Hello,

We sell household electrical goods in the UK and want a plug-in 24-hour dial timer. It plugs into a wall socket and switches a socket of its own on a daily pattern. People will use it for lamps, heaters and aquarium pumps. It is a cheap product, and we expect to sell 500,000 a year.

The pattern is set in half-hour steps, can be read at a glance, and has no loose pieces to lose. A fingertip must be enough to set any step, with 12 N at most. There must also be a way to keep the socket on without disturbing the pattern. Once set, the timer must not drift over a season. Expect the dial to be turned round by hand about 500 times in its life, and a thumb to press on its centre with 50 N.

It has to switch 2,000 W at 230 V, 50 Hz, and draw no more than 1.5 W itself. It is for dry rooms only.

Plug and socket follow BS 1363. Line and neutral pins are 6.35 x 4.0 mm and 17.7 mm long, on 22.2 mm centres, with sleeves of 9.5 mm at most. The earth pin is 8.0 x 4.0 mm and 22.7 mm long, 22.2 mm above them. The plug part may be 50.7 mm wide at most. The live openings must close by themselves, and a straight 1 mm wire pushed into any opening must reach nothing live.

Other plugs sit beside it, so please stay within 65 mm wide, 125 mm high and 55 mm out from the wall socket. It hangs on its pins, so keep it under 150 g.

We are a plastics moulder with an assembly line. We want plain two-plate moulds, with a side slide only where nothing else will do. Nobody on the line has time to adjust units one by one.

Regards,
Product buying

# The design

**What the brief amounts to**

The appliance draws 2,000 / 230 = 8.7 A. Half-hour steps over a day make 48 settings. Five hundred turns of the dial wear whatever lets it slip. The awkward part is speed: a cam of 20.3 mm radius turning once a day moves 127.5 mm in 86,400 s, or 0.0015 mm/s. Contacts moved directly by it would part so slowly that they would arc, so the switch needs a snap action of its own.

**Dial above the socket**

A dial ring round the socket would make a shorter case. It would have to clear a plug up to 50.7 mm wide, and my segments are 7.6 mm deep radially. That makes 50.7 + 15.2 = 65.9 mm before any wall, which is over the limit. So the dial sits above the socket. A socket face 56 mm across and a dial recess of 48.5 mm stack into a case 113 mm high.

The plug pins stand 9 mm higher than the socket openings. Each pin's tail then lies beside its clip, not under it, and a riveting punch can reach it from the front.

**48 steps that cannot be lost**

Loose trippers would be fewer pieces, but they get lost. I use 48 captive acetal segments that slide 3 mm along the dial's axis. Each straddles a rail of the nylon carrier, runs between two fins, and is trapped by a heat-staked ABS number ring. A springy finger clicks over a ridge, at an estimated 3 N. The head overhangs the cam face by 0.7 mm, so a fingernail lifts it again. The pointer is on a fixed centre disc, whose stem rests on a web in the hub, so a thumb presses on the case and not on the gears.

Ticks alone can't tell one hour from another, so the ring also has numerals, 2.1 mm high. They take the place of an inner row of ticks, which would leave them only 1.7 mm. All 24 would have 2 x π x 12.4 / 24 = 3.2 mm each, no more than two digits take, so only the even hours are numbered. They count anticlockwise, because the dial turns clockwise.

**Keeping time from the mains**

A quartz movement needs a battery or a low-voltage supply. The mains already carries a steady 50 Hz, so I use a synchronous motor. A 16-pole rotor turns at 50 x 60 / 8 = 375 rpm. Eight poles would double the speed and the reduction needed. One turn a day requires 375 x 1,440 = 540,000 to 1, and 4.8 x 4.8 x 5 x 5 x 5 x 5 x 5 x 7.5 gives exactly that.

Seven wheel-and-pinion mouldings stack on 1 mm steel arbors in a clear polycarbonate tray. Nylon and acetal alternate, so that unlike plastics mesh.

Such a motor can stall or start backwards. One tooth of each stator plate is half a pole pitch out of step, so the rotor parks where the coil can move it. The teeth are 1.7 mm wide, a whole pole pitch at the 8.6 mm bore, so the magnet pulls the rotor off the coil's dead point. A rocking pawl stops a backward start.

At 253 V, a draw of 1.5 W needs at least 253² / 1.5 = 43 kilohm. A coil with all of that in 0.03 mm wire would need about six times as much wire as a 7 kilohm one, which already fills most of my winding space. So a 7 kilohm coil runs in series with a bought 43 kilohm, 3 W resistor.

**Turning the dial against its own gears**

The hand must turn the dial while the train holds still. A friction clutch would have to carry the switching load. The lever's nose presses with about 4.1 N on a 40 degree ramp: 4.1 x tan 54° x 20.3 mm = 0.11 N m with friction, and an estimated 0.2 N m with the stiffest spring. To slip that clutch, a finger at the 21 mm rim would need over 9 N.

A ratchet separates the two loads. Four straight pawls on the dial wheel push endwise on radial tooth faces, and ride over 32 degree ramps when the dial is turned ahead. That takes about 4 x 0.8 N x tan 46° x 12.2 mm = 0.04 N m. The pawls are 0.8 mm thick in glass-filled PBT. Each click bends them 0.53 mm over a free 12.6 mm: 3 x 9,500 x 0.8 x 0.53 / (2 x 12.6²) = 38 MPa.

**From a slow cam to a snap, with nothing to adjust**

Pushed-in segments lift the nose of a lever, which presses a bought V3 microswitch rated at 16 A. The nose's line of push passes 10.5 mm from the pivot and the switch is 15.5 mm from it, so the stroke grows 1.48 times. With the 0.3 mm that the button is already pressed at rest, the full swing gives about 3.0 mm. Play takes an uncertain part of that, an estimated 1.3 mm at most, and the button has only 2.45 mm in all. A rigid lever would need a set screw on every unit.

Instead, a stainless leaf on the lever, held bent at an estimated 2.8 N against the switch's 2 N, pushes the button. It lands on a moulded stop at 1.8 mm and yields for the rest. The switch operates at 1.2 mm, give or take 0.4, so even a late one trips if the leaf reaches the stop.

For always on, a nylon slider at the side moves 4.5 mm and swings the same lever. The dial goes on turning.

**Live metal and curious fingers**

A spring holds a T-shaped shutter behind the live openings. The earth pin is 5 mm longer than the others, so it meets the shutter's ramp first and drives it down 5.5 mm. The earth opening has no shutter. A skirt leads from it into a closed box round the earth clip. A rib also stands between the nose's window and the switch's live tab.

Neutral and earth go straight from pin to clip. Line runs through a tag, a 1.25 mm² wire, the switch and a second wire. Clips are 0.7 mm brass, and a 4 mm pin spreads each jaw by about 0.3 mm.

**Making half a million**

The shells are flame-retardant PC-ABS with 2 mm walls and 0.6 degree draft. The slider's slot is a notch at their joint, so it needs no slide in the mould. Segments are moulded lying on their sides for the same reason. Only the bobbin needs a slide, for its core hole. Tray arbors, bobbin tags, rotor magnet and pin sleeves are joined in the mould, which saves pressing work. Stator plates, clips and tag are stamped. Line and neutral pins are cold headed, and the earth pin is cut from flat wire. Magnet, resistor, switch, screws and wire are bought.

**Putting it together**

1. Rivet the earth and neutral clips and the tag to the pins in the rear shell, and screw down the line clip.
2. Pass the stator plates through the coil from opposite ends, fill the tray from the bottom up, and snap on its lid.
3. Lay the load wires on the floor, seat motor and switch, solder the leads, then add lever and slider.
4. Build dial and shutter into the front shell.
5. Close the case with the slider up, so that the nose finds its window, and drive three screws.

**Check against the brief**

- Size: met. It is 113 mm high (limit 125), 57.3 mm wide over the slider's grips (65), and 46.8 mm from the wall socket to the centre disc (55).
- Mass: met by estimate, 127 g against 150 g.
- BS 1363 sizes: met as drawn. The plug base is 50.6 mm wide (limit 50.7) and the sleeves are 9 mm (9.5). The base leaves only 0.1 mm for moulding tolerance, so it should be narrowed.
- Own draw: met, 253² / 50,000 = 1.28 W at high mains, against 1.5 W.
- 2,000 W: the switch is rated for it; heating of the whole path is to be tested. There is no fuse, so the appliance's plug must provide it. That fuse may be 13 A, which lets a 3 kW heater overload a path meant for 8.7 A. A path safe behind that fuse is missed so far: wires, clips, tag and joints must be sized for 13 A and the heating test run at that, which may take thicker brass.
- Read at a glance: to be tested. From 500 mm away the numerals span 2.1 / 500 x 3,438 = 14 minutes of arc, and a normal eye can make out letters of 5. But they are engraved white in white, so their contrast in a dim corner has to be tried. So has the pattern, a 3 mm step among black segments.
- No loose pieces: met, the segments are captive.
- Half-hour steps: 48 are there, but the nose must bridge neighbouring segments and its ramp trips the switch early, so each on period runs about 10 minutes long. That is a shortfall. A narrower tip could drop between neighbours and break the period, and a steeper ramp would load the gears more, so I have no cheap cure: can you accept the extra 10 minutes?
- No drift: met while the mains is on. A power cut stops the dial, which must then be set again: will that do for you? Hand setting clicks in quarter hours.
- 12 N to set a step: missed by estimate with the stiffest spring. The segment at the pointer also lifts the lever, an estimated 8 to 10 N. But the stiffest spring's 0.2 N m means 7.2 N at the nose, and the segment's 46 degree lead makes that 7.2 x tan 60° = 12.5 N with friction, over the limit. The lead must be gentler or the leaf's force held closer.
- 500 turns: to be tested, as is the feel of the click. Each pawl bends 500 x 96 = 48,000 times, so its fatigue at 38 MPa must be worked out. The dial turns clockwise only, and forcing it back can break gear teeth. It needs an arrow that shows which way to turn it and a drive that gives way first; the model has neither.
- 50 N thumb: to be tested. The hub's web sees 50 / (π x 4.8 x 1.5) = 2.2 MPa, but the well's 1.5 mm floor is weaker, and its bending is still to be calculated.
- Always on: to be tested. The slider's stroke at the switch is an estimated 2.0 mm after play, against the 1.8 mm stop.
- Self-closing openings: missed so far. They close with no plug in, but a plug held upside down opens the shutter part way, and a child's wire could then reach a live clip. The shutter must be changed to one that opens only when the line and neutral pins press it as well as the earth pin, which may add a moulding.
- 1 mm wire: to be tested.
- No adjusting: to be tested. At the stop, an early or late switch is 1.0 or 0.2 mm past its operating point. With the worst play a segment's stroke falls to an estimated 1.7 mm, and a late switch needs 1.6. At rest the button may stay pressed by 0.3 mm, and an early switch lets go at an estimated 0.4. Both margins are thin, so the play must be summed from the pieces' tolerances before tools are cut.
- Two-plate moulds: met but for the bobbin.
- Cheap: not costed.
- 500,000 a year: not shown. It takes 24 million segments, whose mould cavities and fitting time have to be planned.

Motor starting is the largest risk and needs samples first.

The model that follows doesn't yet have the new shutter or the 13 A path. Both hold up its release: without them someone could get a shock or the timer could overheat.

design.py (build123d, millimetres) builds the pieces and their assembly, and ends with product, the parts list, where each made piece names the folder of its shop programs. Its other words: bodies: what moves as one, the first standing still; joins: how the copies of a body hold; joints: a tree, each at 0 in the pose drawn; holds_by: the pair that keeps a setting, or hand, or load; flexible: thin and springy; stops: copies that meet at the end of a range; couples: gears, screws, belts and cables; followers: pushed along until they touch; springs: their two ends; cables: drawn only; order: each copy with the way it comes from, and how far; show: about six seconds of the product at work; stands: false if it is held, hung or bolted down; mounted: what a wall, door or bench holds; set: formed after fitting; in_place: wound, tied or threaded where it sits; limbs: a latch, tab or flap that bends as part of its piece; yearly: how many are made in a year; spec: the ratings, loads, sizes and flows of such a product. Part 1 of 2:

FILE: design.py
"""Plug-in 24-hour segment timer with a BS 1363 plug and socket.

Pieces are drawn as seen from the front: X right, Y up, Z toward the user, with the back of the case at Z = 0."""
from math import acos, cos, degrees, radians, sin, tan

from build123d import *


# Case
RADIUS, HEIGHT, SHOULDER, CORNER = 28, 113, 108.5, 2
SEAM, FRONT, SOCKET = 15.5, 27.5, 31.5  # heights of the shells' joint, the flat face and the socket face
EDGE, SOCKET_EDGE, SEAM_BREAK = 0.5, 0.8, 0.3
WALL, RIB, LIP, LIP_HEIGHT = 2, 1.1, 0.95, 1.5
DRAFT, PLAY, END_PLAY = 0.6, 0.1, 0.3
RUN = 0.2  # whole clearance where one moulding of the dial or the switch drive runs on another
BASE, BASE_RADIUS, BASE_FOOT, BASE_CENTRE, BASE_CORNER, BASE_EDGE = -13, 25.3, 9, 35.5, 12, 0.8  # plug base, within BS 1363's width of 50.7
SCREWS = [(-19, 42, 13), (19, 42, 13), (-3.5, 104.5, 6)]  # under the heads of two screws at the waist and one at the top
SCREW_BOSS, SCREW_PILOT, SCREW_HOLE, SCREW_WELL = 6, 2.2, 3.2, 6  # for 2.9 x 9.5 screws
SMALL_BOSS, SMALL_PILOT, SMALL_HOLE = 4.8, 1.7, 2.4  # for 2.2 x 6.5 screws

# Socket and plug to BS 1363
PITCH, SOCKET_Y, MOUTH = 22.2, 20, 1
OPENING, EARTH_OPENING = (7, 4.6), (4.6, 8.6)
PIN, PIN_LENGTH, SLEEVE = (6.35, 4), 17.7, 9
EARTH_PIN, EARTH_LENGTH, PIN_LEAD = (4, 8), 22.7, (0.9, 1.6)
PLUG_RISE = 9  # the plug stands this much higher than the socket
SHANK, PIN_HEAD = (4.6, 2.8), 6.8  # a plug pin's flat core under its sleeve, and the round head that its blade is trimmed from
FOOT, NECK, TAIL, RIVET = -3.5, 3.8, 2.3, (3.6, 0.7)  # the contacts' feet, the earth pin's neck, and the pins' ends riveted over the feet
PIN_SEAT = FOOT - PLAY  # the pins' shoulders stand proud of the plastic, so that each rivet clamps brass on brass
NEUTRAL, LINE, EARTH = (-PITCH / 2, SOCKET_Y), (PITCH / 2, SOCKET_Y), (0, SOCKET_Y + PITCH)
PLUG_NEUTRAL, PLUG_LINE, PLUG_EARTH = [(x, y + PLUG_RISE) for x, y in (NEUTRAL, LINE, EARTH)]
LINE_SCREW = (LINE[0] + PLUG_RISE, SOCKET_Y)

# Contacts
STRIP, BEND, CLIP_SEAT, CLIP_WIDTH, STRAP, RISER, SOLDER_HOLE = 0.7, 0.7, 5.8, 6, 5, 5.6, 1.6
JAW = [(3.75, STRIP / 2), (2, 12.2), (3.3, 14.5)]  # heel, throat and flare; a 4 mm pin spreads each jaw by 0.3
POCKET, POCKET_REACH, RUNNER = 5.2, 9.5, 6.6
EARTH_POCKET, EARTH_ENDS, EARTH_SKIRT = 5.6, (36, 55.6), (22, 19)  # half width and end walls of the earth clip's box; how deep the sides and the top of the opening reach
LEAD_EYE = (2.6, 1.2)  # place and size of the neutral contact's hole for the resistor
DROP = CLIP_SEAT - FOOT
STRAIGHT_FOOT = [(7, -STRAP / 2, 0), (11.6, -STRAP / 2, 2), (11.6, STRAP / 2, 2), (7, STRAP / 2, 0)]  # x, y, radius
CRANKED_FOOT = [(4.3, -STRAP / 2, 0), (3.6, -STRAP / 2, 0.4), (3.6, -12, 2), (-3, -12, 2),
                (-3, -7, 0.5), (-1.1, -6.2, 0.5), (-1.1, STRAP / 2, 1), (4.3, STRAP / 2, 0)]
TAG_WIDTH, TAG_PATH = 5, [(-2.7, STRIP / 2), (6, STRIP / 2), (6, 8)]

# Shutter
SHUTTER_FACE, SHUTTER_TRAVEL, RAMP_TIP = 26, 6, 43.7
SHUTTER_BACK, SHUTTER_DEPTH, ARM, FORK, RAMP_WIDTH = 21.2, 6.6, (30.6, 5.8), (4.2, 7.6), 3.8
SPRING_D, SPRING_WIRE, SPRING_FOOT, SPRING_LENGTH, BRIDGE = 3.5, 0.3, 16, 17, 37.4
SPRING_Z, SPRING_PIN = SHUTTER_BACK + SPRING_D / 2, (2.4, 9)  # the spring is threaded on a pin of the shutter

# Dial; its heights count from the floor of the well
DIAL, DISH, DISH_DEPTH, WELL, POINTER = (0, 85.3), 24.25, 1.5, 21.4, 46
WELL_FLOOR, WELL_WALL, THROAT, HUB, HUB_WEB, STEM, KEY_FLAT = 19, 1.5, (20.7, 24.7), 8.4, (5.5, 7), 5.8, 2.1
WELL_BACK = WELL_FLOOR - WELL_WALL
SEGMENTS, STROKE, DIAL_RADIUS, CAM = 48, 3, 21, 20.3  # the head overhangs the cam face, for a fingernail
RING_RADIUS, RING_BACK, RING_FACE, RING_RECESS = 16, 12.5, 14, 0.4
DISC_RADIUS, DISC_BACK, DISC_FACE, ENGRAVING = 10.7, 13.7, 14.8, 0.3
TICK, HOUR_TICK, HALF_TICK = (14.7, 1.6), 0.5, 0.25  # radius and length, and the widths
NUMERAL, NUMBERED = (12.4, 3), range(0, 24, 2)  # radius and type size, and the hours that have one
ARROW = [(10.3, 0), (7.5, 1.1), (7.5, -1.1)]  # the pointer that the time is read at
SEGMENT_TOP = [(16.15, 13.7), (20.2, 12.7), (DIAL_RADIUS, 11.8), (DIAL_RADIUS, 11.2), (CAM, 11.2)]  # radius, height
SEGMENT_FOOT, SEGMENT_LEAD, HEAD_UNDER = 5.8, (2.1, 2), 11.5  # the lead lifts the lever's nose
RAIL, LEG = (17.1, 17.9), 1.4  # radii of the ring that a segment straddles, and its stiff leg behind the ring
DETENT = [(15.1, HEAD_UNDER), (14.8, SEGMENT_FOOT), (14, SEGMENT_FOOT), (13.4, 6.4), (14.05, 7.05), (13.9, RING_BACK)]  # springy finger: it clicks at 3 N and rests unloaded at both ends
CARRIER_BACK, DRUM, WEB, SLEEVE_WALL = 3, 13.35, 1.3, 1.2
RIDGE = [(DRUM, 3.45), (13.85, 3.95), (14, 4.9), (13.85, 5.85), (DRUM, 6.35)]  # round the drum; the fingers click over its peak
FIN, FIN_REACH = 0.7, 19.4  # a fin between each two segments takes the lever's side thrust
PEGS, PEG_CIRCLE, PEG, PEG_HEAD = 4, 9, 2, (3.2, 0.6)
RATCHET, RATCHET_TIP, RATCHET_ROOT = 96, 12, 12.5  # 15 minutes a click; each tooth has a radial drive face and a ramp over its whole pitch
WHEEL_FACE = (0.2, 2.5)  # heights of the dial wheel's teeth
PAWLS, PAWL_ARM, PAWL_REACH, PAWL_FOOT, PAWL_TOP = 4, (13, 0.8), RATCHET_ROOT - 0.08, 2.8, 5.3  # the pawls rest unloaded in the ratchet, so they don't creep
PAWL_LEAN = 10 * 360 / RATCHET  # each is a straight strut, which the drive presses endwise and deeper into its tooth
PAWL_X, PAWL_Y = PAWL_REACH * cos(radians(PAWL_LEAN)), -PAWL_REACH * sin(radians(PAWL_LEAN))
PAWL_ROOT, PAWL_INNER = PAWL_Y + PAWL_ARM[0], PAWL_X - PAWL_ARM[1]
PAWL_POST = [(PAWL_X, 6.1, 0.5), (8, 8.4, 0.5), (6.3, 6.5, 0.5), (6.3, PAWL_ROOT, 0.4)]  # it stands on the wheel's web, clear of the ratchet and the next pawl
PAWL_FILLET, PAWL_WINDOW = 0.4, 0.5  # at the arm's root, and the margin of the window behind the arm

# Gear train: 4.8 x 4.8 x 5 x 5 x 5 x 5 x 5 x 7.5 = 540,000 from 375 rpm to one turn a day
MODULE, DIAL_MODULE, PINION, FAST_WHEEL, WHEEL, DIAL_TEETH = 0.3, 0.4, 10, 48, 50, 75
PRESSURE_ANGLE, SHIFT, BACKLASH = 20, 0.35, 0.2
ADDENDUM, DIAL_ADDENDUM = 0.9, 1.1  # in modules; the dial wheel's longer teeth stay in mesh over the play of hub and journal
ARBOR, BORE, FACE, LEVEL, FIRST_LEVEL, JOURNAL, LEAD_IN = 1, 1.1, 1.5, 1.8, 1.5, 5.2, 0.4
DRIVE_ANGLE, DRIVE_CENTRES = 160, DIAL_MODULE * (PINION + DIAL_TEETH) / 2
FAST_CENTRES, CENTRES = MODULE * (PINION + FAST_WHEEL) / 2, MODULE * (PINION + WHEEL) / 2
ARBORS = [(0, 0), (0, FAST_CENTRES), (0, 2 * FAST_CENTRES), (0, 2 * FAST_CENTRES + CENTRES)]  # from the rotor to the output
OUTPUT = (DRIVE_CENTRES * cos(radians(DRIVE_ANGLE)), DIAL[1] + DRIVE_CENTRES * sin(radians(DRIVE_ANGLE)))
MOTOR = (OUTPUT[0], OUTPUT[1] - ARBORS[3][1], WALL)
TRAY_HALF, TRAY_WALL, PLATE, TRAY_PEGS = 9.3, 1.1, 1.3, [(4.5, 2), (-4.5, 26)]
TRAY_HEIGHT = WELL_BACK - WALL - PLATE
TRAY_ENDS = [(-TRAY_HALF - 0.5, -1), (ARBORS[3][1] + TRAY_HALF, 1)]
HOOK, BARB = (4.5, 8), 0.45  # width and length of the lid's snap hooks
HOOK_SECTION = [(0.3, 0), (1.7, 0), (1.55, HOOK[1] + 1.8), (0.6, HOOK[1] + 1.8), (0.05, HOOK[1] + 0.7), (0.05, HOOK[1] + PLAY), (0.3, HOOK[1] + PLAY)]

# Motor; its heights count from the underside of the tray
POLES, MAGNET, MAGNET_SEAT, AIR_GAP, ROTOR_TOP = 16, (8, 5, 2.4), 5.3, 0.3, 8.6  # 16 poles turn at 375 rpm on 50 Hz
SNAIL, LOBES, SNAIL_FOOT, SNAIL_STEP, CLICK_AT, CLICK_POST = (2.3, 3.9), 4, 3.6, 105, (-6.2, 1.5), 1.4
ANCHOR = [(2.4, 107), (2.6, 114), (4.2, 126), (4.5, 145), (4.9, 165), (5.6, 195), (5.9, 220), (5, 228), (5, 232),
          (6.7, 232), (6.9, 200), (6.9, 165), (5.5, 130), (4.4, 107)]  # the no-back pawl: radius and angle about the rotor
IRON, STATOR_Z, YOKE, YOKE_BORE, YOKE_FOOT, CORE_X, CORE, POLE_WIDTH = 1, 6.5, 7.7, 6, 1.2, 15, 3, 1.7
# Teeth of the two plates, in pole pitches. The first of each is half a pitch out of step, so the rotor parks where the coil can start it.
# Each is a whole pitch wide, so the magnet pulls the rotor off the coil's dead point against friction.
TEETH, RETURN_TEETH = (1, 2.5, 4.5, 6.5), (2, 4.5, 6.5)
NOTCHES = [(way * (YOKE - CORE / 2), STATOR_Z - IRON * (way > 0)) for way in (-1, 1)]  # Y and floor of each stator plate's notches in the tray
BOBBIN, FLANGE, BOBBIN_WALL, COIL_TAG = (10, 9.2, 9.6), 0.8, 0.7, (0.8, 7)
COIL_TAGS = [(3.6, way * (BOBBIN[1] / 2 + 0.4), 1.5) for way in (-1, 1)]
COIL = (MOTOR[0] + CORE_X, MOTOR[1], WALL + STATOR_Z)
RESISTOR, RESISTOR_AT, LEAD = (5, 15), (-11.1, 42, 18.3), 0.7

# Lever and switch
# With all play taken up, a segment gives a stroke of 2.1, give or take 0.45, and the slider 2. The lever's spring passes 1.8 of it
# to the plunger, lands on a stop beside it and yields for the rest, so nothing is set by hand.
PIVOT, PIVOT_POST, PIVOT_TOP, LEVER_BACK, LEVER_SWING = (22, 93), 2.3, 20.5, 5.5, 10
LEVER_TOP, LEVER_WALL, LEVER_ARM, LEVER_SLEEVE, PAD, PAD_BOSS, PAD_BACK = WELL_BACK - PLAY, 1.8, 2.4, 4.6, 15.5, 3.5, 12.5
LEAF, LEAF_WIDTH, LEAF_BEND, LEAF_TAIL = 0.25, 6, 1, 5  # the spring: its tail lies behind a post, its kink on the sleeve, and its eye round a peg
KINK, KINK_FREE, EYE, EYE_CURL, EYE_END, EYE_PEG = 5, 11, 3.3, 270, 0.4, 1.8  # bent 11 degrees further than it sits, it holds 2.8 N against the switch's 2 N
LEAF_BACK, LEAF_FACE = PAD_BACK - PLAY - LEAF_WIDTH, -2.57  # its lower edge, and the X of its face from the pivot
TAIL_POST, TAIL_WEB = ((-3.7, 4.5), (1.5, 3)), [(0, 1), (-3.3, 4.3), (-4.4, 4.3), (-4.4, 2.4), (-1.5, -0.5)]
NOSE = [(CAM - 0.07, -0.5), (23.9, -0.5), (23.9, 3.45), (23.3, 3.45), (CAM - 0.07, -0.15)]  # at its root, lifted: a 40 degree ramp on, a sheer drop off
NOSE_TOP, NOSE_WINDOW = WELL_FLOOR + SEGMENT_FOOT - 0.4, ((21.6, 1.75), (6.2, 5.7))  # the window's inner edge is the lever's rest
SHIELD = ((8.7, 103.7), 4.6, 11.5)  # place, length and lower edge of a rib between that window and the switch's live tab
SWITCH_BODY, SWITCH_HOLES, SWITCH_HOLE = (27.8, 15.9, 10.3), [(-11.1, 5.15), (11.1, -5.15)], 3.1  # V3 microswitch
BUTTON, BUTTON_TRAVEL = (9.1, 10.75), 2.45  # 20.2 from the hole at the terminal end; it switches after 1.2, give or take 0.4
BUTTON_REST, BUTTON_STOP, STOP_RIB = 0.3, 1.8, (0.9, 4)  # its stroke at rest, which the lever's play gives back, and with the spring on the stop
TAB, TAB_EYE, COMMON_TAB, OPEN_TAB = (8, 0.5, 4.8), 2, -11.1, -2.5
SWITCH_SEAT, WIRE, WIRE_CLIP = 4.5, 2.4, (9, 66)  # the load wires lie in a clip on the floor and run under the switch
SWITCH = Location((PIVOT[0] + LEAF_FACE + BUTTON_REST - BUTTON[1], PIVOT[1] - PAD + BUTTON[0], SWITCH_SEAT), (0, 0, -90))
TAB_EYES = [(TAB_EYE - TAB[0], COMMON_TAB, SWITCH_BODY[2] / 2), (TAB_EYE - TAB[0] - SWITCH_BODY[0] / 2, OPEN_TAB, SWITCH_BODY[2] / 2)]

# Slider; it is drawn about the middle of its knob, on the outside of the case
KNOB, KNOB_WIDTH, KNOB_PROUD, KNOB_Y, SLIDE = 13.6, 6.8, 0.8, 86.2, 4.5
GRIPS, GRIP_PITCH, GRIP = 4, 1.8, (0.45, 0.7)
WING, WING_ENDS, WING_WIDTH = (-3.3, -2.05), (-19, 12.3), 9.3  # plate that closes the slot from inside
WING_GUIDES = [(74.2, 12.6), (97.5, 14.5)]  # Y and height of the ribs that back its two ends
FINGER = [(-3.2, -8.5), (-6.1, -12.5), (-6.1, -16), (-4.5, -19), (-3.2, -19)]  # ramp that presses the lever; its back stiffens the catch's root
CATCH = [(-4.6, -17.3), (-4.6, -31.3), (-3.3, -31.3), (-2.15, -30), (-3.3, -28.7), (-3.3, -19.5), (-2.6, -18.8), (-2.6, -17.3)]  # springy arm
CATCH_RIDGE = [(-1.5, -30.8), (-3.2, -28.9), (-3.2, -26.6), (-1.5, -24.7)]  # in the rear shell; the arm bends 0.7 over it, at 5 N

CUT = Mode.SUBTRACT
LOW, HIGH = [(Align.CENTER, Align.CENTER, end) for end in (Align.MIN, Align.MAX)]


def polar(radius, angle):
    return radius * cos(radians(angle)), radius * sin(radians(angle))


def drafted(d, depth):
    """The size of a post that is d across at its tip, so far below the tip."""
    return d + 2 * depth * tan(radians(DRAFT))


def post(places, d, root, tip, mode=Mode.ADD):
    """Drafted bosses, pegs or cored holes from Z = root to tip, d across at the tip."""
    height = abs(tip - root)
    with Locations(*[Location((x, y, root), (180 * (tip < root), 0, 0)) for x, y in places]):
        Cone(drafted(d, height) / 2, d / 2, height, align=LOW, mode=mode)


def rib(places, size, root, tip, mode=Mode.ADD):
    """Drafted ribs, pads or cored pockets from Z = root to tip, of that size at the tip."""
    with BuildSketch() as plan:
        with Locations(*places):
            Rectangle(*[drafted(side, abs(tip - root)) for side in size])
    raise_from(plan.sketch, root, tip, DRAFT, mode)


def raise_from(plan, root, tip, draft=0, mode=Mode.ADD):
    """Extrudes a plan from Z = root to tip."""
    for face in plan.faces():
        prism = extrude(face, abs(tip - root), taper=draft, mode=Mode.PRIVATE)
        add(Pos(Z=root) * (prism if prism.center().Z * (tip - root) > 0 else prism.mirror(Plane.XY)), mode=mode)


def outline(points):
    """A plan through corners (x, y) or (x, y, radius)."""
    with BuildSketch() as plan:
        Polygon(*[p[:2] for p in points], align=None)
        for x, y, radius in (p for p in points if p[2:] and p[2]):
            fillet(plan.vertices().sort_by_distance((x, y, 0))[0], radius)
    return plan.sketch


def turned(points, angle=360, mode=Mode.ADD, about=(0, 0)):
    """Revolves a section of (radius, Z) corners."""
    section = Pos(*about) * Rot(Z=-angle / 2) * (Plane.XZ * outline(points))
    revolve(section.faces(), Axis((*about, 0), (0, 0, 1)), angle, mode=mode)


def case_plan(inset=0, round_foot=True):
    half = RADIUS - inset
    with BuildSketch() as plan:
        with BuildLine():
            Polyline((-half, SHOULDER - inset), (-half, RADIUS), (half, RADIUS), (half, SHOULDER - inset))
            ThreePointArc((half, SHOULDER - inset), (0, HEIGHT - inset), (-half, SHOULDER - inset))
        make_face()
        fillet(plan.vertices().group_by(Axis.Y)[-1], CORNER - inset / 2)
        if round_foot:
            with Locations((0, RADIUS)):
                Circle(half)
    return plan.sketch


def base_plan(inset=0):
    half, foot = BASE_RADIUS - inset, BASE_FOOT + inset
    with BuildSketch() as plan:
        with BuildLine():
            FilletPolyline((-half, BASE_CENTRE), (-half, foot), (half, foot), (half, BASE_CENTRE), radius=BASE_CORNER - inset)
            ThreePointArc((half, BASE_CENTRE), (0, BASE_CENTRE + half), (-half, BASE_CENTRE))
        make_face()
    return plan.sketch


def front_body(inset=0):
    """The front shell's flat face and raised socket face, as a solid."""
    with BuildPart() as socket:
        with Locations((0, RADIUS, SEAM)):
            height = SOCKET - SEAM - inset
            Cone(RADIUS - inset, RADIUS - inset - height * tan(radians(DRAFT)), height, rotation=(0, 0, 90), align=LOW)
        fillet(socket.edges().sort_by(Axis.Z)[-1], SOCKET_EDGE)
    with BuildPart() as body:
        raise_from(case_plan(inset, round_foot=False), SEAM, FRONT - inset, DRAFT)
        fillet(body.edges().group_by(Axis.Z)[-1], EDGE)
        add(socket.part)
    return body.part


def rear_body(inset=0):
    """The rear shell with its plug base, as a solid."""
    with BuildPart() as body:
        raise_from(case_plan(inset), SEAM, inset, DRAFT)
        fillet(body.edges().group_by(Axis.Z)[0], EDGE)
        raise_from(base_plan(inset), inset, BASE + inset, DRAFT)
        fillet(body.edges().group_by(Axis.Z)[0], BASE_EDGE)
    return body.part


def nose_window():
    """The opening in the corner of the dial well through which the lever feels the segments."""
    with BuildPart() as window:
        rib(NOSE_WINDOW[:1], NOSE_WINDOW[1], WELL_BACK - 1, NOSE_TOP + END_PLAY)
    return Pos(*DIAL) * Rot(Z=POINTER) * window.part


def slider_slot():
    with BuildPart() as slot:
        rib([(RADIUS - 1, KNOB_Y + SLIDE / 2)], (4, KNOB + SLIDE), SEAM + LIP_HEIGHT, SEAM - KNOB_WIDTH - 3 * PLAY)
    return slot.part

def make_front_shell():
    ceiling, socket_back = FRONT - WALL, SOCKET - WALL
    arm_top, arm_stop = SOCKET_Y + ARM[1] / 2, SOCKET_Y - ARM[1] / 2 - SHUTTER_TRAVEL
    with BuildPart() as shell:
        add(front_body())
        add(front_body(WALL), mode=CUT)
        raise_from(case_plan(WALL - LIP - PLAY / 2), SEAM, SEAM + LIP_HEIGHT + PLAY, DRAFT, CUT)
        # dial well, with the hub and a bearing for the lever's post
        post([DIAL], 2 * (WELL + WELL_WALL), ceiling, WELL_BACK)
        post([PIVOT], PIVOT_POST + 2.4, ceiling, WELL_BACK)
        post([PIVOT], drafted(PIVOT_POST, PIVOT_TOP - ceiling + 1) + PLAY, WELL_BACK, ceiling - 1, CUT)
        turned([(0, WELL_BACK), (PIVOT_POST / 2 + LEAD_IN, WELL_BACK), (0, WELL_BACK + PIVOT_POST)], mode=CUT, about=PIVOT)
        turned([(0, WELL_FLOOR), (THROAT[0] - PLAY, WELL_FLOOR), THROAT, (WELL, FRONT - DISH_DEPTH, 0.5), (DISH, FRONT), (0, FRONT)], mode=CUT, about=DIAL)
        post([DIAL], HUB, WELL_FLOOR, WELL_FLOOR + RING_BACK)
        post([DIAL], SMALL_BOSS, WELL_BACK, WELL_FLOOR + HUB_WEB[0], CUT)
        raise_from(Pos(*DIAL) * key_plan(), WELL_FLOOR + RING_BACK, WELL_FLOOR + HUB_WEB[1], DRAFT, CUT)
        post([DIAL], SMALL_HOLE, WELL_FLOOR + HUB_WEB[0], WELL_FLOOR + HUB_WEB[1], CUT)
        post([OUTPUT], JOURNAL + RUN, WELL_BACK, WELL_FLOOR, CUT)  # bearing for the output gear, with a lead-in
        turned([(0, WELL_BACK), (JOURNAL / 2 + LEAD_IN, WELL_BACK), (0, WELL_BACK + JOURNAL / 2 + LEAD_IN)], mode=CUT, about=OUTPUT)
        add(nose_window(), mode=CUT)
        rib([(SWITCH.position.X, SWITCH.position.Y + way * 10) for way in (-1, 1)], (6, RIB), WELL_BACK, SWITCH_SEAT + SWITCH_BODY[2])  # hold the switch down
        rib([SHIELD[0]], (RIB, SHIELD[1]), WELL_BACK, SHIELD[2])
        rib([(RADIUS + WING[0] - 1.3, KNOB_Y + 1)], (2.2, WALL), ceiling, SEAM - 2.2)  # backs the slider against a thumb
        # screw bosses
        for (x, y, seat), root in zip(SCREWS, (socket_back, socket_back, WELL_BACK)):
            post([(x, y)], SCREW_BOSS, root, seat + WALL)
            post([(x, y)], SCREW_PILOT, seat + WALL, root, CUT)
        # socket openings
        rib([NEUTRAL, LINE], (OPENING[0] + 2 * RIB, OPENING[1] + 2 * RIB), socket_back, SHUTTER_FACE)
        cheek, brow = [(side + RIB) / 2 + 1.5 * PLAY for side in EARTH_OPENING]  # a skirt leads from the earth opening into the earth clip's box
        rib([(way * cheek, EARTH[1] + RIB / 4) for way in (-1, 1)], (RIB, EARTH_OPENING[1] + RIB / 2), socket_back, EARTH_SKIRT[0])
        rib([(0, EARTH[1] + brow)], (2 * cheek + RIB, RIB), socket_back, EARTH_SKIRT[1])
        for places, size, depth in (([NEUTRAL, LINE], OPENING, SHUTTER_FACE), ([EARTH], EARTH_OPENING, socket_back)):
            rib(places, size, SOCKET, depth, CUT)
            with BuildSketch(Plane.XY.offset(SOCKET)):
                with Locations(*places):
                    Rectangle(size[0] + 2 * MOUTH, size[1] + 2 * MOUTH)
            extrude(amount=-MOUTH, taper=45, mode=CUT)
        # shutter guide, stop and spring seat
        rib([(way * (FORK[1] / 2 + 2 * PLAY + RIB / 2), (arm_top + BRIDGE) / 2) for way in (-1, 1)], (RIB, BRIDGE - arm_top), socket_back, SHUTTER_BACK + 0.5)
        rib([(0, SOCKET_Y), (0, SPRING_FOOT + SPRING_LENGTH - 2)], (FORK[1] + 1, RIB), socket_back, SHUTTER_BACK + SHUTTER_DEPTH + PLAY)
        rib([(0, arm_stop - RIB / 2)], (PITCH, RIB), socket_back, SHUTTER_BACK + 2)
        rib([(0, SPRING_FOOT - RIB / 2)], (SPRING_D, RIB), socket_back, SHUTTER_BACK)
        spring_top = SPRING_FOOT + SPRING_LENGTH - SHUTTER_TRAVEL - 0.5
        rib([(0, (arm_stop + spring_top) / 2 - 0.25)], (RIB, spring_top - arm_stop + 0.5), socket_back, SHUTTER_BACK + SPRING_D + 2 * PLAY)
    return shell.part


def make_rear_shell():
    floor, guide = BASE + WALL, SHUTTER_BACK - PLAY
    with BuildPart() as shell:
        add(rear_body())
        chamfer(shell.edges().group_by(Axis.Z)[-1], SEAM_BREAK)
        add(rear_body(WALL), mode=CUT)
        with BuildSketch(Plane.XY.offset(SEAM)):  # lip
            add(case_plan(WALL - LIP))
            add(case_plan(WALL), mode=CUT)
        extrude(amount=LIP_HEIGHT)
        add(slider_slot(), mode=CUT)
        raise_from(Pos(RADIUS, KNOB_Y) * outline(CATCH_RIDGE), WALL, SEAM - 1, DRAFT)
        wing = RADIUS + WING[0] - PLAY  # slider guides: one at each end, and a low one behind the knob
        for y, top in WING_GUIDES:
            rib([(wing - 2, y)], (4, RIB), WALL, top)
        rib([(wing - RIB / 2, KNOB_Y - 1)], (RIB, 6), WALL, SEAM - KNOB_WIDTH - 3 * PLAY)
        # screw wells
        for (x, y, seat), root in zip(SCREWS, (BASE, BASE, 0)):
            post([(x, y)], SCREW_WELL + 2.8, root + 1, seat + WALL)
            post([(x, y)], SCREW_WELL, root, seat, CUT)
            post([(x, y)], SCREW_HOLE, seat, seat + WALL, CUT)
        # posts for lever, switch and gearbox
        post([PIVOT], PIVOT_POST + 1, WALL, LEVER_BACK - PLAY)
        post([PIVOT], PIVOT_POST, WALL, PIVOT_TOP)
        stop, pad = SWITCH.position.X + BUTTON[1] - BUTTON_STOP, PIVOT[1] - PAD  # a stop for the lever's spring, backed by the switch's face, and two ledges that keep the spring on the lever
        rib([(stop - STOP_RIB[0] / 2, pad)], STOP_RIB, WALL, LEAF_BACK + 1.4)
        rib([(stop + 2.5, y) for y in (pad, PIVOT[1] - 4)], (3, RIB), WALL, LEAF_BACK - END_PLAY)
        switch_posts = [tuple((SWITCH * Pos(*hole)).position)[:2] for hole in SWITCH_HOLES]
        post(switch_posts, SWITCH_HOLE - 0.2, SWITCH_SEAT, SWITCH_SEAT + 7)
        post(switch_posts, SWITCH_HOLE + 0.7, WALL, SWITCH_SEAT)
        post([(MOTOR[0] + x, MOTOR[1] + y) for x, y in TRAY_PEGS], PEG, WALL, WALL + PLATE)
        rib([(WIRE_CLIP[0] + way * (WIRE + RIB / 2 - PLAY / 2), WIRE_CLIP[1]) for way in (-1, 1)], (RIB, 5), WALL, WALL + 2 * WIRE)
        # barriers and pockets round the clips; their crests keep the shutter in its guide
        low, (high, top) = SOCKET_Y - POCKET, EARTH_ENDS
        rib([(0, (low + high) / 2)], (RIB, high - low), floor, guide)
        rib([(0, SOCKET_Y + way * POCKET) for way in (-1, 1)], (2 * POCKET_REACH, RIB), floor, guide)
        rib([(way * RUNNER, SOCKET_Y) for way in (-1, 1)], (RIB, 2 * POCKET), floor, guide)
        rib([(0, SOCKET_Y)], (2 * POCKET_REACH, RIB), floor, CLIP_SEAT)
        # a closed box round the earth clip and its rivet: a wire pushed into the earth opening meets nothing live
        rib([(0, y) for y in EARTH_ENDS], (2 * EARTH_POCKET + RIB, RIB), floor, guide)
        rib([(way * EARTH_POCKET, (high + top) / 2) for way in (-1, 1)], (RIB, top - high), floor, guide)
        rib([(0, high + 5)], (RIB, 10), floor, CLIP_SEAT)
        # seats for the plug pins, and a boss for the line contact
        for places, (width, height) in (([PLUG_NEUTRAL, PLUG_LINE], PIN), ([PLUG_EARTH], EARTH_PIN)):
            rib(places, (width + 3.2, height + 3.2), floor, PIN_SEAT)
            rib(places, (width + PLAY / 2, height + PLAY / 2), BASE, FOOT - WALL, CUT)
        rib([PLUG_NEUTRAL, PLUG_LINE], (SHANK[0] + PLAY, SHANK[1] + PLAY), FOOT - WALL, PIN_SEAT, CUT)
        post([PLUG_EARTH], NECK + PLAY, FOOT - WALL, PIN_SEAT, CUT)
        post([LINE_SCREW], SMALL_BOSS, floor, FOOT)
        rib([(LINE_SCREW[0] + SMALL_BOSS / 2, SOCKET_Y)], (2.2, 3.6), floor, FOOT)
        post([LINE_SCREW], SMALL_PILOT, FOOT, floor - 0.3, CUT)
    return shell.part


def make_slider():
    with BuildPart() as slider:
        raise_from(outline([(WING[0], WING_ENDS[0]), (WING[1], WING_ENDS[0]), (WING[1], WING_ENDS[1]), (WING[0], WING_ENDS[1])]), 0, -WING_WIDTH, DRAFT)
        raise_from(outline([(WING[1] - 0.5, -KNOB / 2), (KNOB_PROUD, -KNOB / 2, 0.5), (KNOB_PROUD, KNOB / 2, 0.5), (WING[1] - 0.5, KNOB / 2)]), 0, -KNOB_WIDTH, DRAFT)
        rib([(KNOB_PROUD, (k - (GRIPS - 1) / 2) * GRIP_PITCH) for k in range(GRIPS)], (2 * GRIP[0], GRIP[1]), 0, -KNOB_WIDTH)
        rib([(WING[1] + 0.75, 0)], (1.3, KNOB - 3), -KNOB_WIDTH, -1.5, CUT)
        raise_from(outline(FINGER), 0, -2.5)
        raise_from(outline(CATCH), 0, 0.3 - KNOB_WIDTH, DRAFT)
    return slider.part


def make_lever():
    top, back = LEVER_TOP - LEVER_BACK, PAD_BACK - LEVER_BACK
    to_nose = Rot(Z=LEVER_SWING) * Pos(DIAL[0] - PIVOT[0], DIAL[1] - PIVOT[1]) * Rot(Z=POINTER)
    nose = to_nose * outline(NOSE)
    with BuildPart() as lever:
        post([(0, 0)], LEVER_SLEEVE, top, 0)
        post([(0, -PAD)], PAD_BOSS, top, back)
        rib([(-LEVER_WALL / 2, -PAD / 2)], (LEVER_WALL, PAD), top, back)
        post([(0, -PAD)], EYE_PEG, back, LEAF_BACK - LEVER_BACK)  # peg and post that hold the spring bent
        rib(TAIL_POST[:1], TAIL_POST[1], top, LEAF_BACK - LEVER_BACK)
        raise_from(outline(TAIL_WEB), top, back, DRAFT)
        with BuildSketch(Plane.XY.offset(top)) as arm:
            add(nose)
            Circle(PIVOT_POST / 2 + 0.8)
            make_hull()
        extrude(amount=-LEVER_ARM)
        raise_from(nose, top, NOSE_TOP - LEVER_BACK, DRAFT)
        post([(0, 0)], drafted(PIVOT_POST, PIVOT_TOP - LEVER_TOP) + RUN, 0, top, CUT)
    return lever.part


def make_lever_spring():
    """A leaf that moves with the lever until it meets its stop; then the lever's peg goes on alone, across the eye."""
    kink = Vector(LEAF_FACE + LEAF / 2, 0)
    with BuildPart() as leaf:
        with BuildSketch():
            with BuildLine():
                blade = FilletPolyline(kink + polar(LEAF_TAIL, 90 + KINK), kink, kink - (0, PAD), radius=LEAF_BEND + LEAF / 2)
                eye = JernArc(blade @ 1, blade % 1, (EYE + LEAF) / 2, EYE_CURL)
                PolarLine(eye @ 1, EYE_END, direction=eye % 1)
            trace(line_width=LEAF)
        extrude(amount=LEAF_WIDTH, dir=(0, 0, 1))
    return leaf.part


def make_segment():
    inner, outer = RAIL[0] - RUN / 2, RAIL[1] + RUN / 2
    with BuildPart() as segment:
        turned([*SEGMENT_TOP, (CAM, SEGMENT_FOOT + SEGMENT_LEAD[1]), (CAM - SEGMENT_LEAD[0], SEGMENT_FOOT), (outer, SEGMENT_FOOT), (outer, HEAD_UNDER),
                (inner, HEAD_UNDER), (inner, SEGMENT_FOOT), (inner - LEG, SEGMENT_FOOT), (inner - LEG, HEAD_UNDER), *DETENT, (SEGMENT_TOP[0][0], RING_BACK)], 360 / SEGMENTS)
        with Locations(*[Rot(Z=way * 180 / SEGMENTS) for way in (-1, 1)]):  # flanks that run between the carrier's fins, and past the neighbours
            Box(2 * (FIN_REACH + PLAY), FIN + RUN, HEAD_UNDER, align=LOW, mode=CUT)
            Box(2 * WELL, RUN, RING_FACE, align=LOW, mode=CUT)
    return segment.part


def ratchet_plan():
    return outline([polar(radius, k * 360 / RATCHET) for k in range(RATCHET) for radius in (RATCHET_TIP, RATCHET_ROOT)])


def make_carrier():
    top, root = HEAD_UNDER - STROKE, DRUM - 0.3
    with BuildPart() as fin:  # the lever's nose passes under its outer end
        with BuildSketch(Plane.XZ):
            Polygon((root, CARRIER_BACK), (RAIL[1] - 0.3, CARRIER_BACK), (RAIL[1] - 0.3, SEGMENT_FOOT), (FIN_REACH, SEGMENT_FOOT), (FIN_REACH, top), (root, top), align=None)
        extrude(amount=FIN / 2, both=True)
    with BuildPart() as carrier:
        turned([(0, CARRIER_BACK), (DRUM, CARRIER_BACK), *RIDGE, (DRUM - PLAY, RING_BACK), (0, RING_BACK)])
        turned([(RAIL[0], CARRIER_BACK), (RAIL[1], CARRIER_BACK), (RAIL[1], top), (RAIL[0] + 0.04, top), (RAIL[0], RIDGE[2][1])])
        with PolarLocations(0, SEGMENTS, 180 / SEGMENTS):
            add(fin.part)
        post([(0, 0)], 2 * RATCHET_TIP - 0.2, CARRIER_BACK, RING_BACK - WEB, CUT)
        raise_from(ratchet_plan(), CARRIER_BACK, CARRIER_BACK + 3, mode=CUT)
        post([(0, 0)], HUB + 2 * SLEEVE_WALL + 0.3, RING_BACK, PAWL_TOP + PLAY)
        post([(0, 0)], HUB + RUN, PAWL_TOP, RING_BACK, CUT)
        with Locations((0, 0, RING_BACK)), PolarLocations(PEG_CIRCLE, PEGS):
            Cylinder(PEG / 2 + PLAY, 2 * WEB, mode=CUT)
    return carrier.part


def make_number_ring(staked=True):
    with BuildPart() as ring:
        recess = RING_FACE - RING_RECESS
        turned([(HUB / 2 + 0.3, RING_BACK), (RING_RADIUS, RING_BACK), (RING_RADIUS, RING_FACE, 0.2), (DISC_RADIUS + 0.2, RING_FACE), (DISC_RADIUS + 0.2, recess), (HUB / 2 + 0.3, recess)])
        with Locations((0, 0, RING_BACK)), PolarLocations(PEG_CIRCLE, PEGS):  # pegs, heat staked behind the carrier's web
            Cylinder(PEG / 2, WEB + PEG_HEAD[1] * (1 if staked else (PEG_HEAD[0] / PEG) ** 2), align=HIGH)
            if staked:
                with Locations((0, 0, -WEB)):
                    Cylinder(PEG_HEAD[0] / 2, PEG_HEAD[1], align=HIGH)
        with BuildSketch(Plane.XY.offset(RING_FACE)):  # hour and half-hour ticks, in line with the gaps between segments
            for width, way in ((HOUR_TICK, -1), (HALF_TICK, 1)):
                with PolarLocations(TICK[0], SEGMENTS // 2, way * 180 / SEGMENTS):
                    Rectangle(TICK[1], width)
            for hour in NUMBERED:  # anticlockwise, as the dial turns clockwise
                with PolarLocations(NUMERAL[0], 1, hour * 360 / 24 - 180 / SEGMENTS):
                    Text(str(hour), NUMERAL[1], align=(Align.CENTER, Align.CENTER), rotation=-90)
        extrude(amount=-ENGRAVING, mode=CUT)
    return ring.part


def key_plan():
    """The centre disc's stem."""
    with BuildSketch() as plan:
        Circle(STEM / 2)
        split(bisect_by=Plane.XZ.offset(KEY_FLAT), keep=Keep.BOTTOM)
    return plan.sketch


def make_centre_disc():
    with BuildPart() as disc:
        turned([(0, DISC_BACK), (DISC_RADIUS, DISC_BACK), (DISC_RADIUS, DISC_FACE, 0.5), (0, DISC_FACE)])
        post([(0, 0)], HUB, DISC_BACK, RING_BACK + END_PLAY)  # collar against a thumb on the rim
        raise_from(key_plan(), DISC_BACK, HUB_WEB[1], DRAFT)
        post([(0, 0)], SMALL_PILOT, HUB_WEB[1], DISC_BACK - 0.3, CUT)
        raise_from(Rot(Z=POINTER) * outline(ARROW), DISC_FACE, DISC_FACE - ENGRAVING, mode=CUT)
    return disc.part

def gear_plan(module, teeth, facing=90, addendum=ADDENDUM):
    """Involute teeth. A pinion has a tooth at the angle facing, a wheel a gap."""
    shift, facing = (SHIFT, facing) if teeth == PINION else (-SHIFT, facing + 180 / teeth)
    pitch, pressure = module * teeth / 2, radians(PRESSURE_ANGLE)
    base, root, tip = pitch * cos(pressure), pitch + module * (shift - 1.25), pitch + module * (shift + addendum)
    involute = lambda angle: degrees(tan(angle) - angle)
    half = 90 / teeth + degrees((2 * shift * tan(pressure) - BACKLASH / 2) / teeth) + involute(pressure)
    start = max(base, root)
    flank = [(r, half - involute(acos(base / r))) for r in (start, (start + tip) / 2, tip)]
    edges = []
    for k in range(teeth):
        middle = facing + k * 360 / teeth
        rise, fall = ([polar(r, middle + way * a) for r, a in flank] for way in (-1, 1))
        gap = [polar(root, middle + a) for a in (flank[0][1], 360 / teeth - flank[0][1])]
        edges += [Edge.make_three_point_arc(*rise), Edge.make_line(rise[2], fall[2]), Edge.make_three_point_arc(*fall[::-1]), Edge.make_line(*gap)]
        if start > root:
            edges += [Edge.make_line(fall[0], gap[0]), Edge.make_line(polar(root, middle - flank[0][1]), rise[0])]
    return Face(Wire(edges))

def pawl_windows():
    """Openings in the dial wheel's web, through which the pawls are moulded."""
    inner, outer, end = PAWL_INNER - PAWL_WINDOW, PAWL_X + PAWL_WINDOW, PAWL_Y - PAWL_WINDOW
    window = outline([(inner, end, PAWL_WINDOW), (outer, end, PAWL_WINDOW), (outer, PAWL_ROOT), (inner, PAWL_ROOT)])
    with BuildPart() as windows:
        for k in range(PAWLS):
            raise_from(Rot(Z=k * 360 / PAWLS) * window, 0, PAWL_FOOT)
    return windows.part


def make_dial_wheel():
    pawl = outline([(PAWL_X, PAWL_Y), *PAWL_POST, (PAWL_INNER, PAWL_ROOT, PAWL_FILLET), (PAWL_INNER, -PAWL_INNER * tan(radians(PAWL_LEAN)))])  # its end is radial, like the drive face
    with BuildPart() as wheel:
        raise_from(gear_plan(DIAL_MODULE, DIAL_TEETH, DRIVE_ANGLE - POINTER, DIAL_ADDENDUM), *WHEEL_FACE)
        post([(0, 0)], HUB + 2 * SLEEVE_WALL + 0.4, WHEEL_FACE[1], PAWL_TOP)
        post([(0, 0)], HUB + 2 * SLEEVE_WALL + 0.4, WHEEL_FACE[0], PLAY / 2)
        post([(0, 0)], drafted(HUB, RING_BACK - PAWL_TOP) + RUN, 0, PAWL_TOP, CUT)
        for k in range(PAWLS):
            raise_from(Rot(Z=k * 360 / PAWLS) * pawl, WHEEL_FACE[1], PAWL_TOP)
        add(pawl_windows(), mode=CUT)
    return wheel.part


def make_gear(teeth=WHEEL, height=2 * LEVEL - PLAY):
    with BuildPart() as gear:
        raise_from(gear_plan(MODULE, teeth), 0, FACE)
        raise_from(gear_plan(MODULE, PINION), FACE, height)
        Hole(BORE / 2)
    return gear.part


def make_first_gear():
    """Its longer pinion ends under the stator, which keeps it on its arbor."""
    return make_gear(FAST_WHEEL, STATOR_Z - IRON - FIRST_LEVEL - END_PLAY)


def make_second_gear():
    return make_gear(FAST_WHEEL)


def make_output_gear():
    floor = WELL_FLOOR - WALL - FIRST_LEVEL - 6 * LEVEL
    tip = floor + WHEEL_FACE[1]
    with BuildPart() as gear:
        raise_from(gear_plan(MODULE, WHEEL), 0, FACE)
        post([(0, 0)], JOURNAL + 1.5, FACE, LEVEL)
        post([(0, 0)], JOURNAL, LEVEL, floor)
        raise_from(gear_plan(DIAL_MODULE, PINION, DRIVE_ANGLE - 180), floor, tip)
        turned([(JOURNAL / 2, tip), (JOURNAL / 2 - 2 * LEAD_IN, tip), (JOURNAL / 2, tip - LEAD_IN)], mode=CUT)  # the teeth's ends lead into the dial wheel
        Hole(BORE / 2)
    return gear.part


def make_rotor_hub():
    (low, high), lobe = SNAIL, 360 // LOBES
    with BuildPart() as hub:
        raise_from(gear_plan(MODULE, PINION), FIRST_LEVEL, SNAIL_FOOT)
        with BuildSketch(Plane.XY.offset(SNAIL_FOOT)):  # snail for the no-back pawl
            with BuildLine():
                for step in range(SNAIL_STEP, SNAIL_STEP + 360, lobe):
                    ThreePointArc(polar(low, step), polar((low + high) / 2, step + lobe / 2), polar(high, step + lobe - 1))
                    Line(polar(high, step - 1), polar(low, step))
            make_face()
        extrude(amount=MAGNET_SEAT - SNAIL_FOOT)
        with Locations((0, 0, MAGNET_SEAT)):  # moulded through the magnet and over its face
            Cylinder(MAGNET[1] / 2 + 0.2, ROTOR_TOP - MAGNET_SEAT, align=LOW)
            add(make_magnet(), mode=CUT)
        Hole(BORE / 2)
    return hub.part


def make_magnet():
    with BuildPart() as magnet:
        Cylinder(MAGNET[0] / 2, MAGNET[2], align=LOW)
        with BuildSketch():  # the bore's flat drives the hub
            Circle(MAGNET[1] / 2)
            split(bisect_by=Plane.YZ.offset(MAGNET[1] / 2 - 0.4), keep=Keep.BOTTOM)
        extrude(amount=MAGNET[2], mode=CUT)
    return magnet.part


def make_no_back_pawl():
    """An anchor: the snail rocks its lower finger, which throws the upper one in front of a step whichever way up the timer lies."""
    with BuildPart() as pawl:
        raise_from(Pos(-Vector(CLICK_AT)) * outline([polar(*corner) for corner in ANCHOR]), 0, 1.1)
        Cylinder(CLICK_POST / 2 + 0.9, 1.6, align=LOW)
        Hole(CLICK_POST / 2 + PLAY)
    return pawl.part


def stator_corners(teeth):
    """Yoke with its teeth, a tab for the tray's wall, and the arm and core that carry the coil."""
    side, tab = TRAY_HALF - TRAY_WALL - PLAY, YOKE - CORE
    inside = [(side, YOKE_FOOT, 0.3)]
    for tooth in teeth:
        for radius, way in ((YOKE_BORE, -1), (MAGNET[0] / 2 + AIR_GAP, -1), (MAGNET[0] / 2 + AIR_GAP, 1), (YOKE_BORE, 1)):
            x, y, _ = Vector(radius, way * POLE_WIDTH / 2).rotate(Axis.Z, tooth * 360 / POLES)
            inside.append((x, y, 0.3))
    return [*inside, (-YOKE_BORE, YOKE_FOOT, 0.3), (-side, YOKE_FOOT, 0.3), (-side, tab, 0), (-TRAY_HALF, tab, 0.3), (-TRAY_HALF, YOKE, 0.3), (CORE_X + CORE / 2, YOKE, 1),
            (CORE_X + CORE / 2, 0.5 - tab, 0.5), (CORE_X - CORE / 2, 0.5 - tab, 0.5), (CORE_X - CORE / 2, tab, 0), (side, tab, 0)]


def make_stator_plate(teeth=TEETH):
    with BuildPart() as plate:
        raise_from(outline(stator_corners(teeth)), 0, IRON)
    return plate.part


def make_return_plate():
    return make_stator_plate(RETURN_TEETH)


def make_bobbin():
    width, length, height = BOBBIN
    with BuildPart() as bobbin:
        Box(CORE + PLAY + 2 * BOBBIN_WALL, length, 2 * IRON + PLAY + 2 * BOBBIN_WALL)
        for tip in (-height / 2, height / 2):
            rib([(0, way * (length - FLANGE - PLAY) / 2) for way in (-1, 1)], (width, FLANGE), 0, tip)
        rib([place[:2] for place in COIL_TAGS], (2.4, 2.2), 0, height / 2)
        with Locations(*COIL_TAGS):
            add(make_coil_tag(), mode=CUT)
        Box(CORE + PLAY, 2 * length, 2 * IRON + PLAY, mode=CUT)
    return bobbin.part


def make_winding():
    width, length, height = BOBBIN
    with BuildPart() as winding:
        with BuildSketch(Plane.XZ):
            RectangleRounded(width - 0.4, height - 0.4, 2.5)
            Rectangle(CORE + PLAY + 2 * BOBBIN_WALL, 2 * IRON + PLAY + 2 * BOBBIN_WALL, mode=CUT)
        extrude(amount=length / 2 - FLANGE - PLAY, both=True)
    return winding.part


def make_wire_pin(d, length):
    with BuildPart() as pin:
        Cylinder(d / 2, length, align=LOW)
        chamfer(pin.edges().filter_by(GeomType.CIRCLE), PLAY)
    return pin.part


def make_arbor():
    return make_wire_pin(ARBOR, TRAY_HEIGHT + PLATE)


def make_coil_tag():
    return make_wire_pin(*COIL_TAG)


def tray_plan(inset=0):
    half, foot, top = TRAY_HALF - inset, TRAY_ENDS[0][0] + inset, ARBORS[3][1]
    with BuildSketch() as plan:
        with BuildLine():
            FilletPolyline((-half, top), (-half, foot), (half, foot), (half, top), radius=1.6 - inset)
            ThreePointArc((half, top), (0, top + half), (-half, top))
        make_face()
    return plan.sketch


def make_tray():
    with BuildPart() as tray:
        raise_from(tray_plan(), TRAY_HEIGHT, 0, DRAFT)
        raise_from(tray_plan(TRAY_WALL), TRAY_HEIGHT, PLATE, DRAFT, CUT)
        for y, floor in NOTCHES:
            rib([(0, y)], (3 * TRAY_HALF, CORE + PLAY), TRAY_HEIGHT, floor, CUT)
        thrust = FIRST_LEVEL - PLAY / 2  # pads under the lowest gear of each arbor
        post(ARBORS[:3], 2.4, PLATE, thrust)
        rib([(0, ARBORS[2][1] + 1.3)], (3, 1.2), PLATE, thrust + LEVEL)
        post(ARBORS[3:], 3, PLATE, thrust + 2 * LEVEL)
        post([CLICK_AT], CLICK_POST + 1, PLATE, SNAIL_FOOT + PLAY)
        post([CLICK_AT], CLICK_POST, PLATE, STATOR_Z - IRON - PLAY)
        with Locations(*ARBORS):
            add(make_arbor(), mode=CUT)
        rib([(0, y - way * 0.3) for y, way in TRAY_ENDS], (HOOK[0] - 0.4, 2 * BARB + 0.4), TRAY_HEIGHT, TRAY_HEIGHT - HOOK[1])  # lugs for the lid's hooks
        post(TRAY_PEGS, PEG + 2 * PLAY, 0, PLATE, CUT)
    return tray.part


def hook_window(y, way):
    with BuildPart() as window:
        rib([(0, y + way * (BARB + PLAY - 0.5))], (HOOK[0] + PLAY, 1), TRAY_HEIGHT + PLATE, TRAY_HEIGHT - HOOK[1] - PLAY)
    return window.part


def make_lid():
    with BuildPart() as lid:
        raise_from(tray_plan(), TRAY_HEIGHT, TRAY_HEIGHT + PLATE)
        for y, floor in NOTCHES:  # legs hold the stator down
            rib([(way * (TRAY_HALF - TRAY_WALL / 2 - 2 * PLAY), y) for way in (-1, 1)], (TRAY_WALL, CORE - PLAY), TRAY_HEIGHT, floor + IRON)
        post(ARBORS[:1], 3.2, TRAY_HEIGHT, ROTOR_TOP + END_PLAY)
        for y, way in TRAY_ENDS:  # a hook at each end, with a window over its barb
            rib([(0, y + way * 0.3)], (HOOK[0] + 2.4, 2.8), TRAY_HEIGHT, TRAY_HEIGHT + PLATE)
            with BuildSketch(Plane.YZ):
                Polygon(*[(y + way * out, TRAY_HEIGHT - down) for out, down in HOOK_SECTION], align=None)
            extrude(amount=HOOK[0] / 2, both=True)
            add(hook_window(y, way), mode=CUT)
        with Locations(*ARBORS[:3]):
            Hole(BORE / 2)
        with Locations(ARBORS[3]):
            Hole(JOURNAL / 2 + 2 * PLAY)
    return lid.part


def make_shutter():
    left, right = SOCKET_Y - ARM[1] / 2, SOCKET_Y + ARM[1] / 2
    seat, arm = SPRING_FOOT + SPRING_LENGTH, SHUTTER_FACE - PLAY - SHUTTER_BACK
    slot, stem = FORK[0] / 2, FORK[1] / 2
    with BuildPart() as shutter:
        raise_from(outline([(slot, left), (stem, left), (stem, BRIDGE), (-stem, BRIDGE), (-stem, left), (-slot, left), (-slot, seat), (slot, seat)]), 0, SHUTTER_DEPTH, DRAFT)
        reach = ARM[0] / 2 - slot - 0.5
        arms = [(way * (ARM[0] - reach) / 2, SOCKET_Y) for way in (-1, 1)]
        rib(arms, (reach, ARM[1] - PLAY), 0, arm)
        rib(arms, (reach - 2.4, ARM[1] - 2.5), 0, arm - 1.5, CUT)
        rib([(0, (BRIDGE + RAMP_TIP) / 2 - 0.5)], (RAMP_WIDTH, RAMP_TIP - BRIDGE + 1), 0, SHUTTER_DEPTH)
        with BuildSketch(Plane.YZ):  # ramp for the earth pin
            Polygon((BRIDGE + 0.4, SHUTTER_DEPTH), (RAMP_TIP + 0.5, 0), (RAMP_TIP + 0.5, SHUTTER_DEPTH), align=None)
        extrude(amount=RAMP_WIDTH, both=True, mode=CUT)
        rib([(0, (seat + BRIDGE) / 2)], (FORK[1] - 3, BRIDGE - seat - 2.6), 0, SHUTTER_DEPTH - 1.5, CUT)
        rib([(0, BRIDGE + 0.3)], (RAMP_WIDTH - 2.4, 5), 0, 2, CUT)
        with Locations(Location((0, seat + 0.5, SPRING_D / 2), (90, 0, 0))):
            Cylinder(SPRING_PIN[0] / 2, SPRING_PIN[1] + 0.5, align=LOW)
    return shutter.part


def make_spring():
    with BuildPart() as spring:
        Cylinder(SPRING_D / 2, SPRING_LENGTH, align=LOW)
        Hole(SPRING_D / 2 - SPRING_WIRE)
    return spring.part


def bent_strip(plane, path, width):
    """A strip bent along a middle line."""
    with BuildSketch() as section:
        with BuildLine():
            FilletPolyline(*path, radius=BEND + STRIP / 2)
        trace(line_width=STRIP)
    extrude((plane * section.sketch).faces(), width / 2, both=True)


def jaw_path():
    return [(-y, z) for y, z in JAW[::-1]] + JAW


def strap_path(foot):
    return [(0, STRIP / 2), (RISER, STRIP / 2), (RISER, STRIP / 2 - DROP), (foot[0][0], STRIP / 2 - DROP)]


def make_contact(foot=STRAIGHT_FOOT, eye=(PLUG_RISE, 0), lead_eye=False):
    with BuildPart() as contact:
        bent_strip(Plane.YZ, jaw_path(), CLIP_WIDTH)
        bent_strip(Plane.XZ, strap_path(foot), STRAP)
        raise_from(outline(foot), -DROP, STRIP - DROP)
        with Locations((*eye, -DROP)):
            Cylinder(SMALL_HOLE / 2, 2, mode=CUT)
        with Locations(Pos(LEAD_EYE[0]) if lead_eye else Location((RISER, 0, (STRIP - DROP) / 2), (0, 90, 0))):
            Cylinder((LEAD_EYE[1] if lead_eye else SOLDER_HOLE) / 2, 2, mode=CUT)
    return contact.part


def make_neutral_contact():
    return make_contact(CRANKED_FOOT, (0, -PLUG_RISE), lead_eye=True)


def make_line_tag():
    with BuildPart() as tag:
        bent_strip(Plane.XZ, TAG_PATH, TAG_WIDTH)
        Hole(SMALL_HOLE / 2)
        with Locations(Location((TAG_PATH[2][0], 0, TAG_PATH[2][1] - 2.5), (0, 90, 0))):
            Cylinder(SOLDER_HOLE / 2, 2, mode=CUT)
    return tag.part


def make_pin(size, length, blade, shank, riveted=True):
    """A plug pin, from the face of the plug base: blade, flat shank or round neck, and the tail that is riveted over the contact."""
    seat = FOOT - BASE
    with BuildPart() as pin:
        with Locations((0, 0, -length)):
            Box(*size, blade, align=LOW)
        chamfer(pin.edges().group_by(Axis.Z)[0], *PIN_LEAD, reference=pin.faces().sort_by(Axis.Z)[0])
        with Locations((0, 0, blade - length)):
            if shank:
                Cylinder(PIN_HEAD / 2, 4 * length, mode=Mode.INTERSECT)
                Box(*shank, seat + length - blade, align=LOW)
            else:
                Cylinder(NECK / 2, seat + length - blade, align=LOW)
        with Locations((0, 0, seat)):
            Cylinder(TAIL / 2, STRIP + RIVET[1] * (1 if riveted else (RIVET[0] / TAIL) ** 2), align=LOW)
        if riveted:
            with Locations((0, 0, seat + STRIP)):
                Cylinder(RIVET[0] / 2, RIVET[1], align=LOW)
    return pin.part


def make_plug_pin(riveted=True):
    return make_pin(PIN, PIN_LENGTH, PIN_LENGTH - SLEEVE, SHANK, riveted)


def make_earth_pin(riveted=True):
    return make_pin(EARTH_PIN, EARTH_LENGTH, EARTH_LENGTH + FOOT - WALL - BASE, None, riveted)


def make_sleeve():
    with BuildPart() as sleeve:
        with Locations((0, 0, -SLEEVE)):
            Box(*PIN, SLEEVE + FOOT - WALL - BASE, align=LOW)
        Cylinder(PIN_HEAD / 2, 4 * SLEEVE, mode=Mode.INTERSECT)  # its corners are flush with the blade's
        Box(*SHANK, 4 * SLEEVE, mode=CUT)
    return sleeve.part
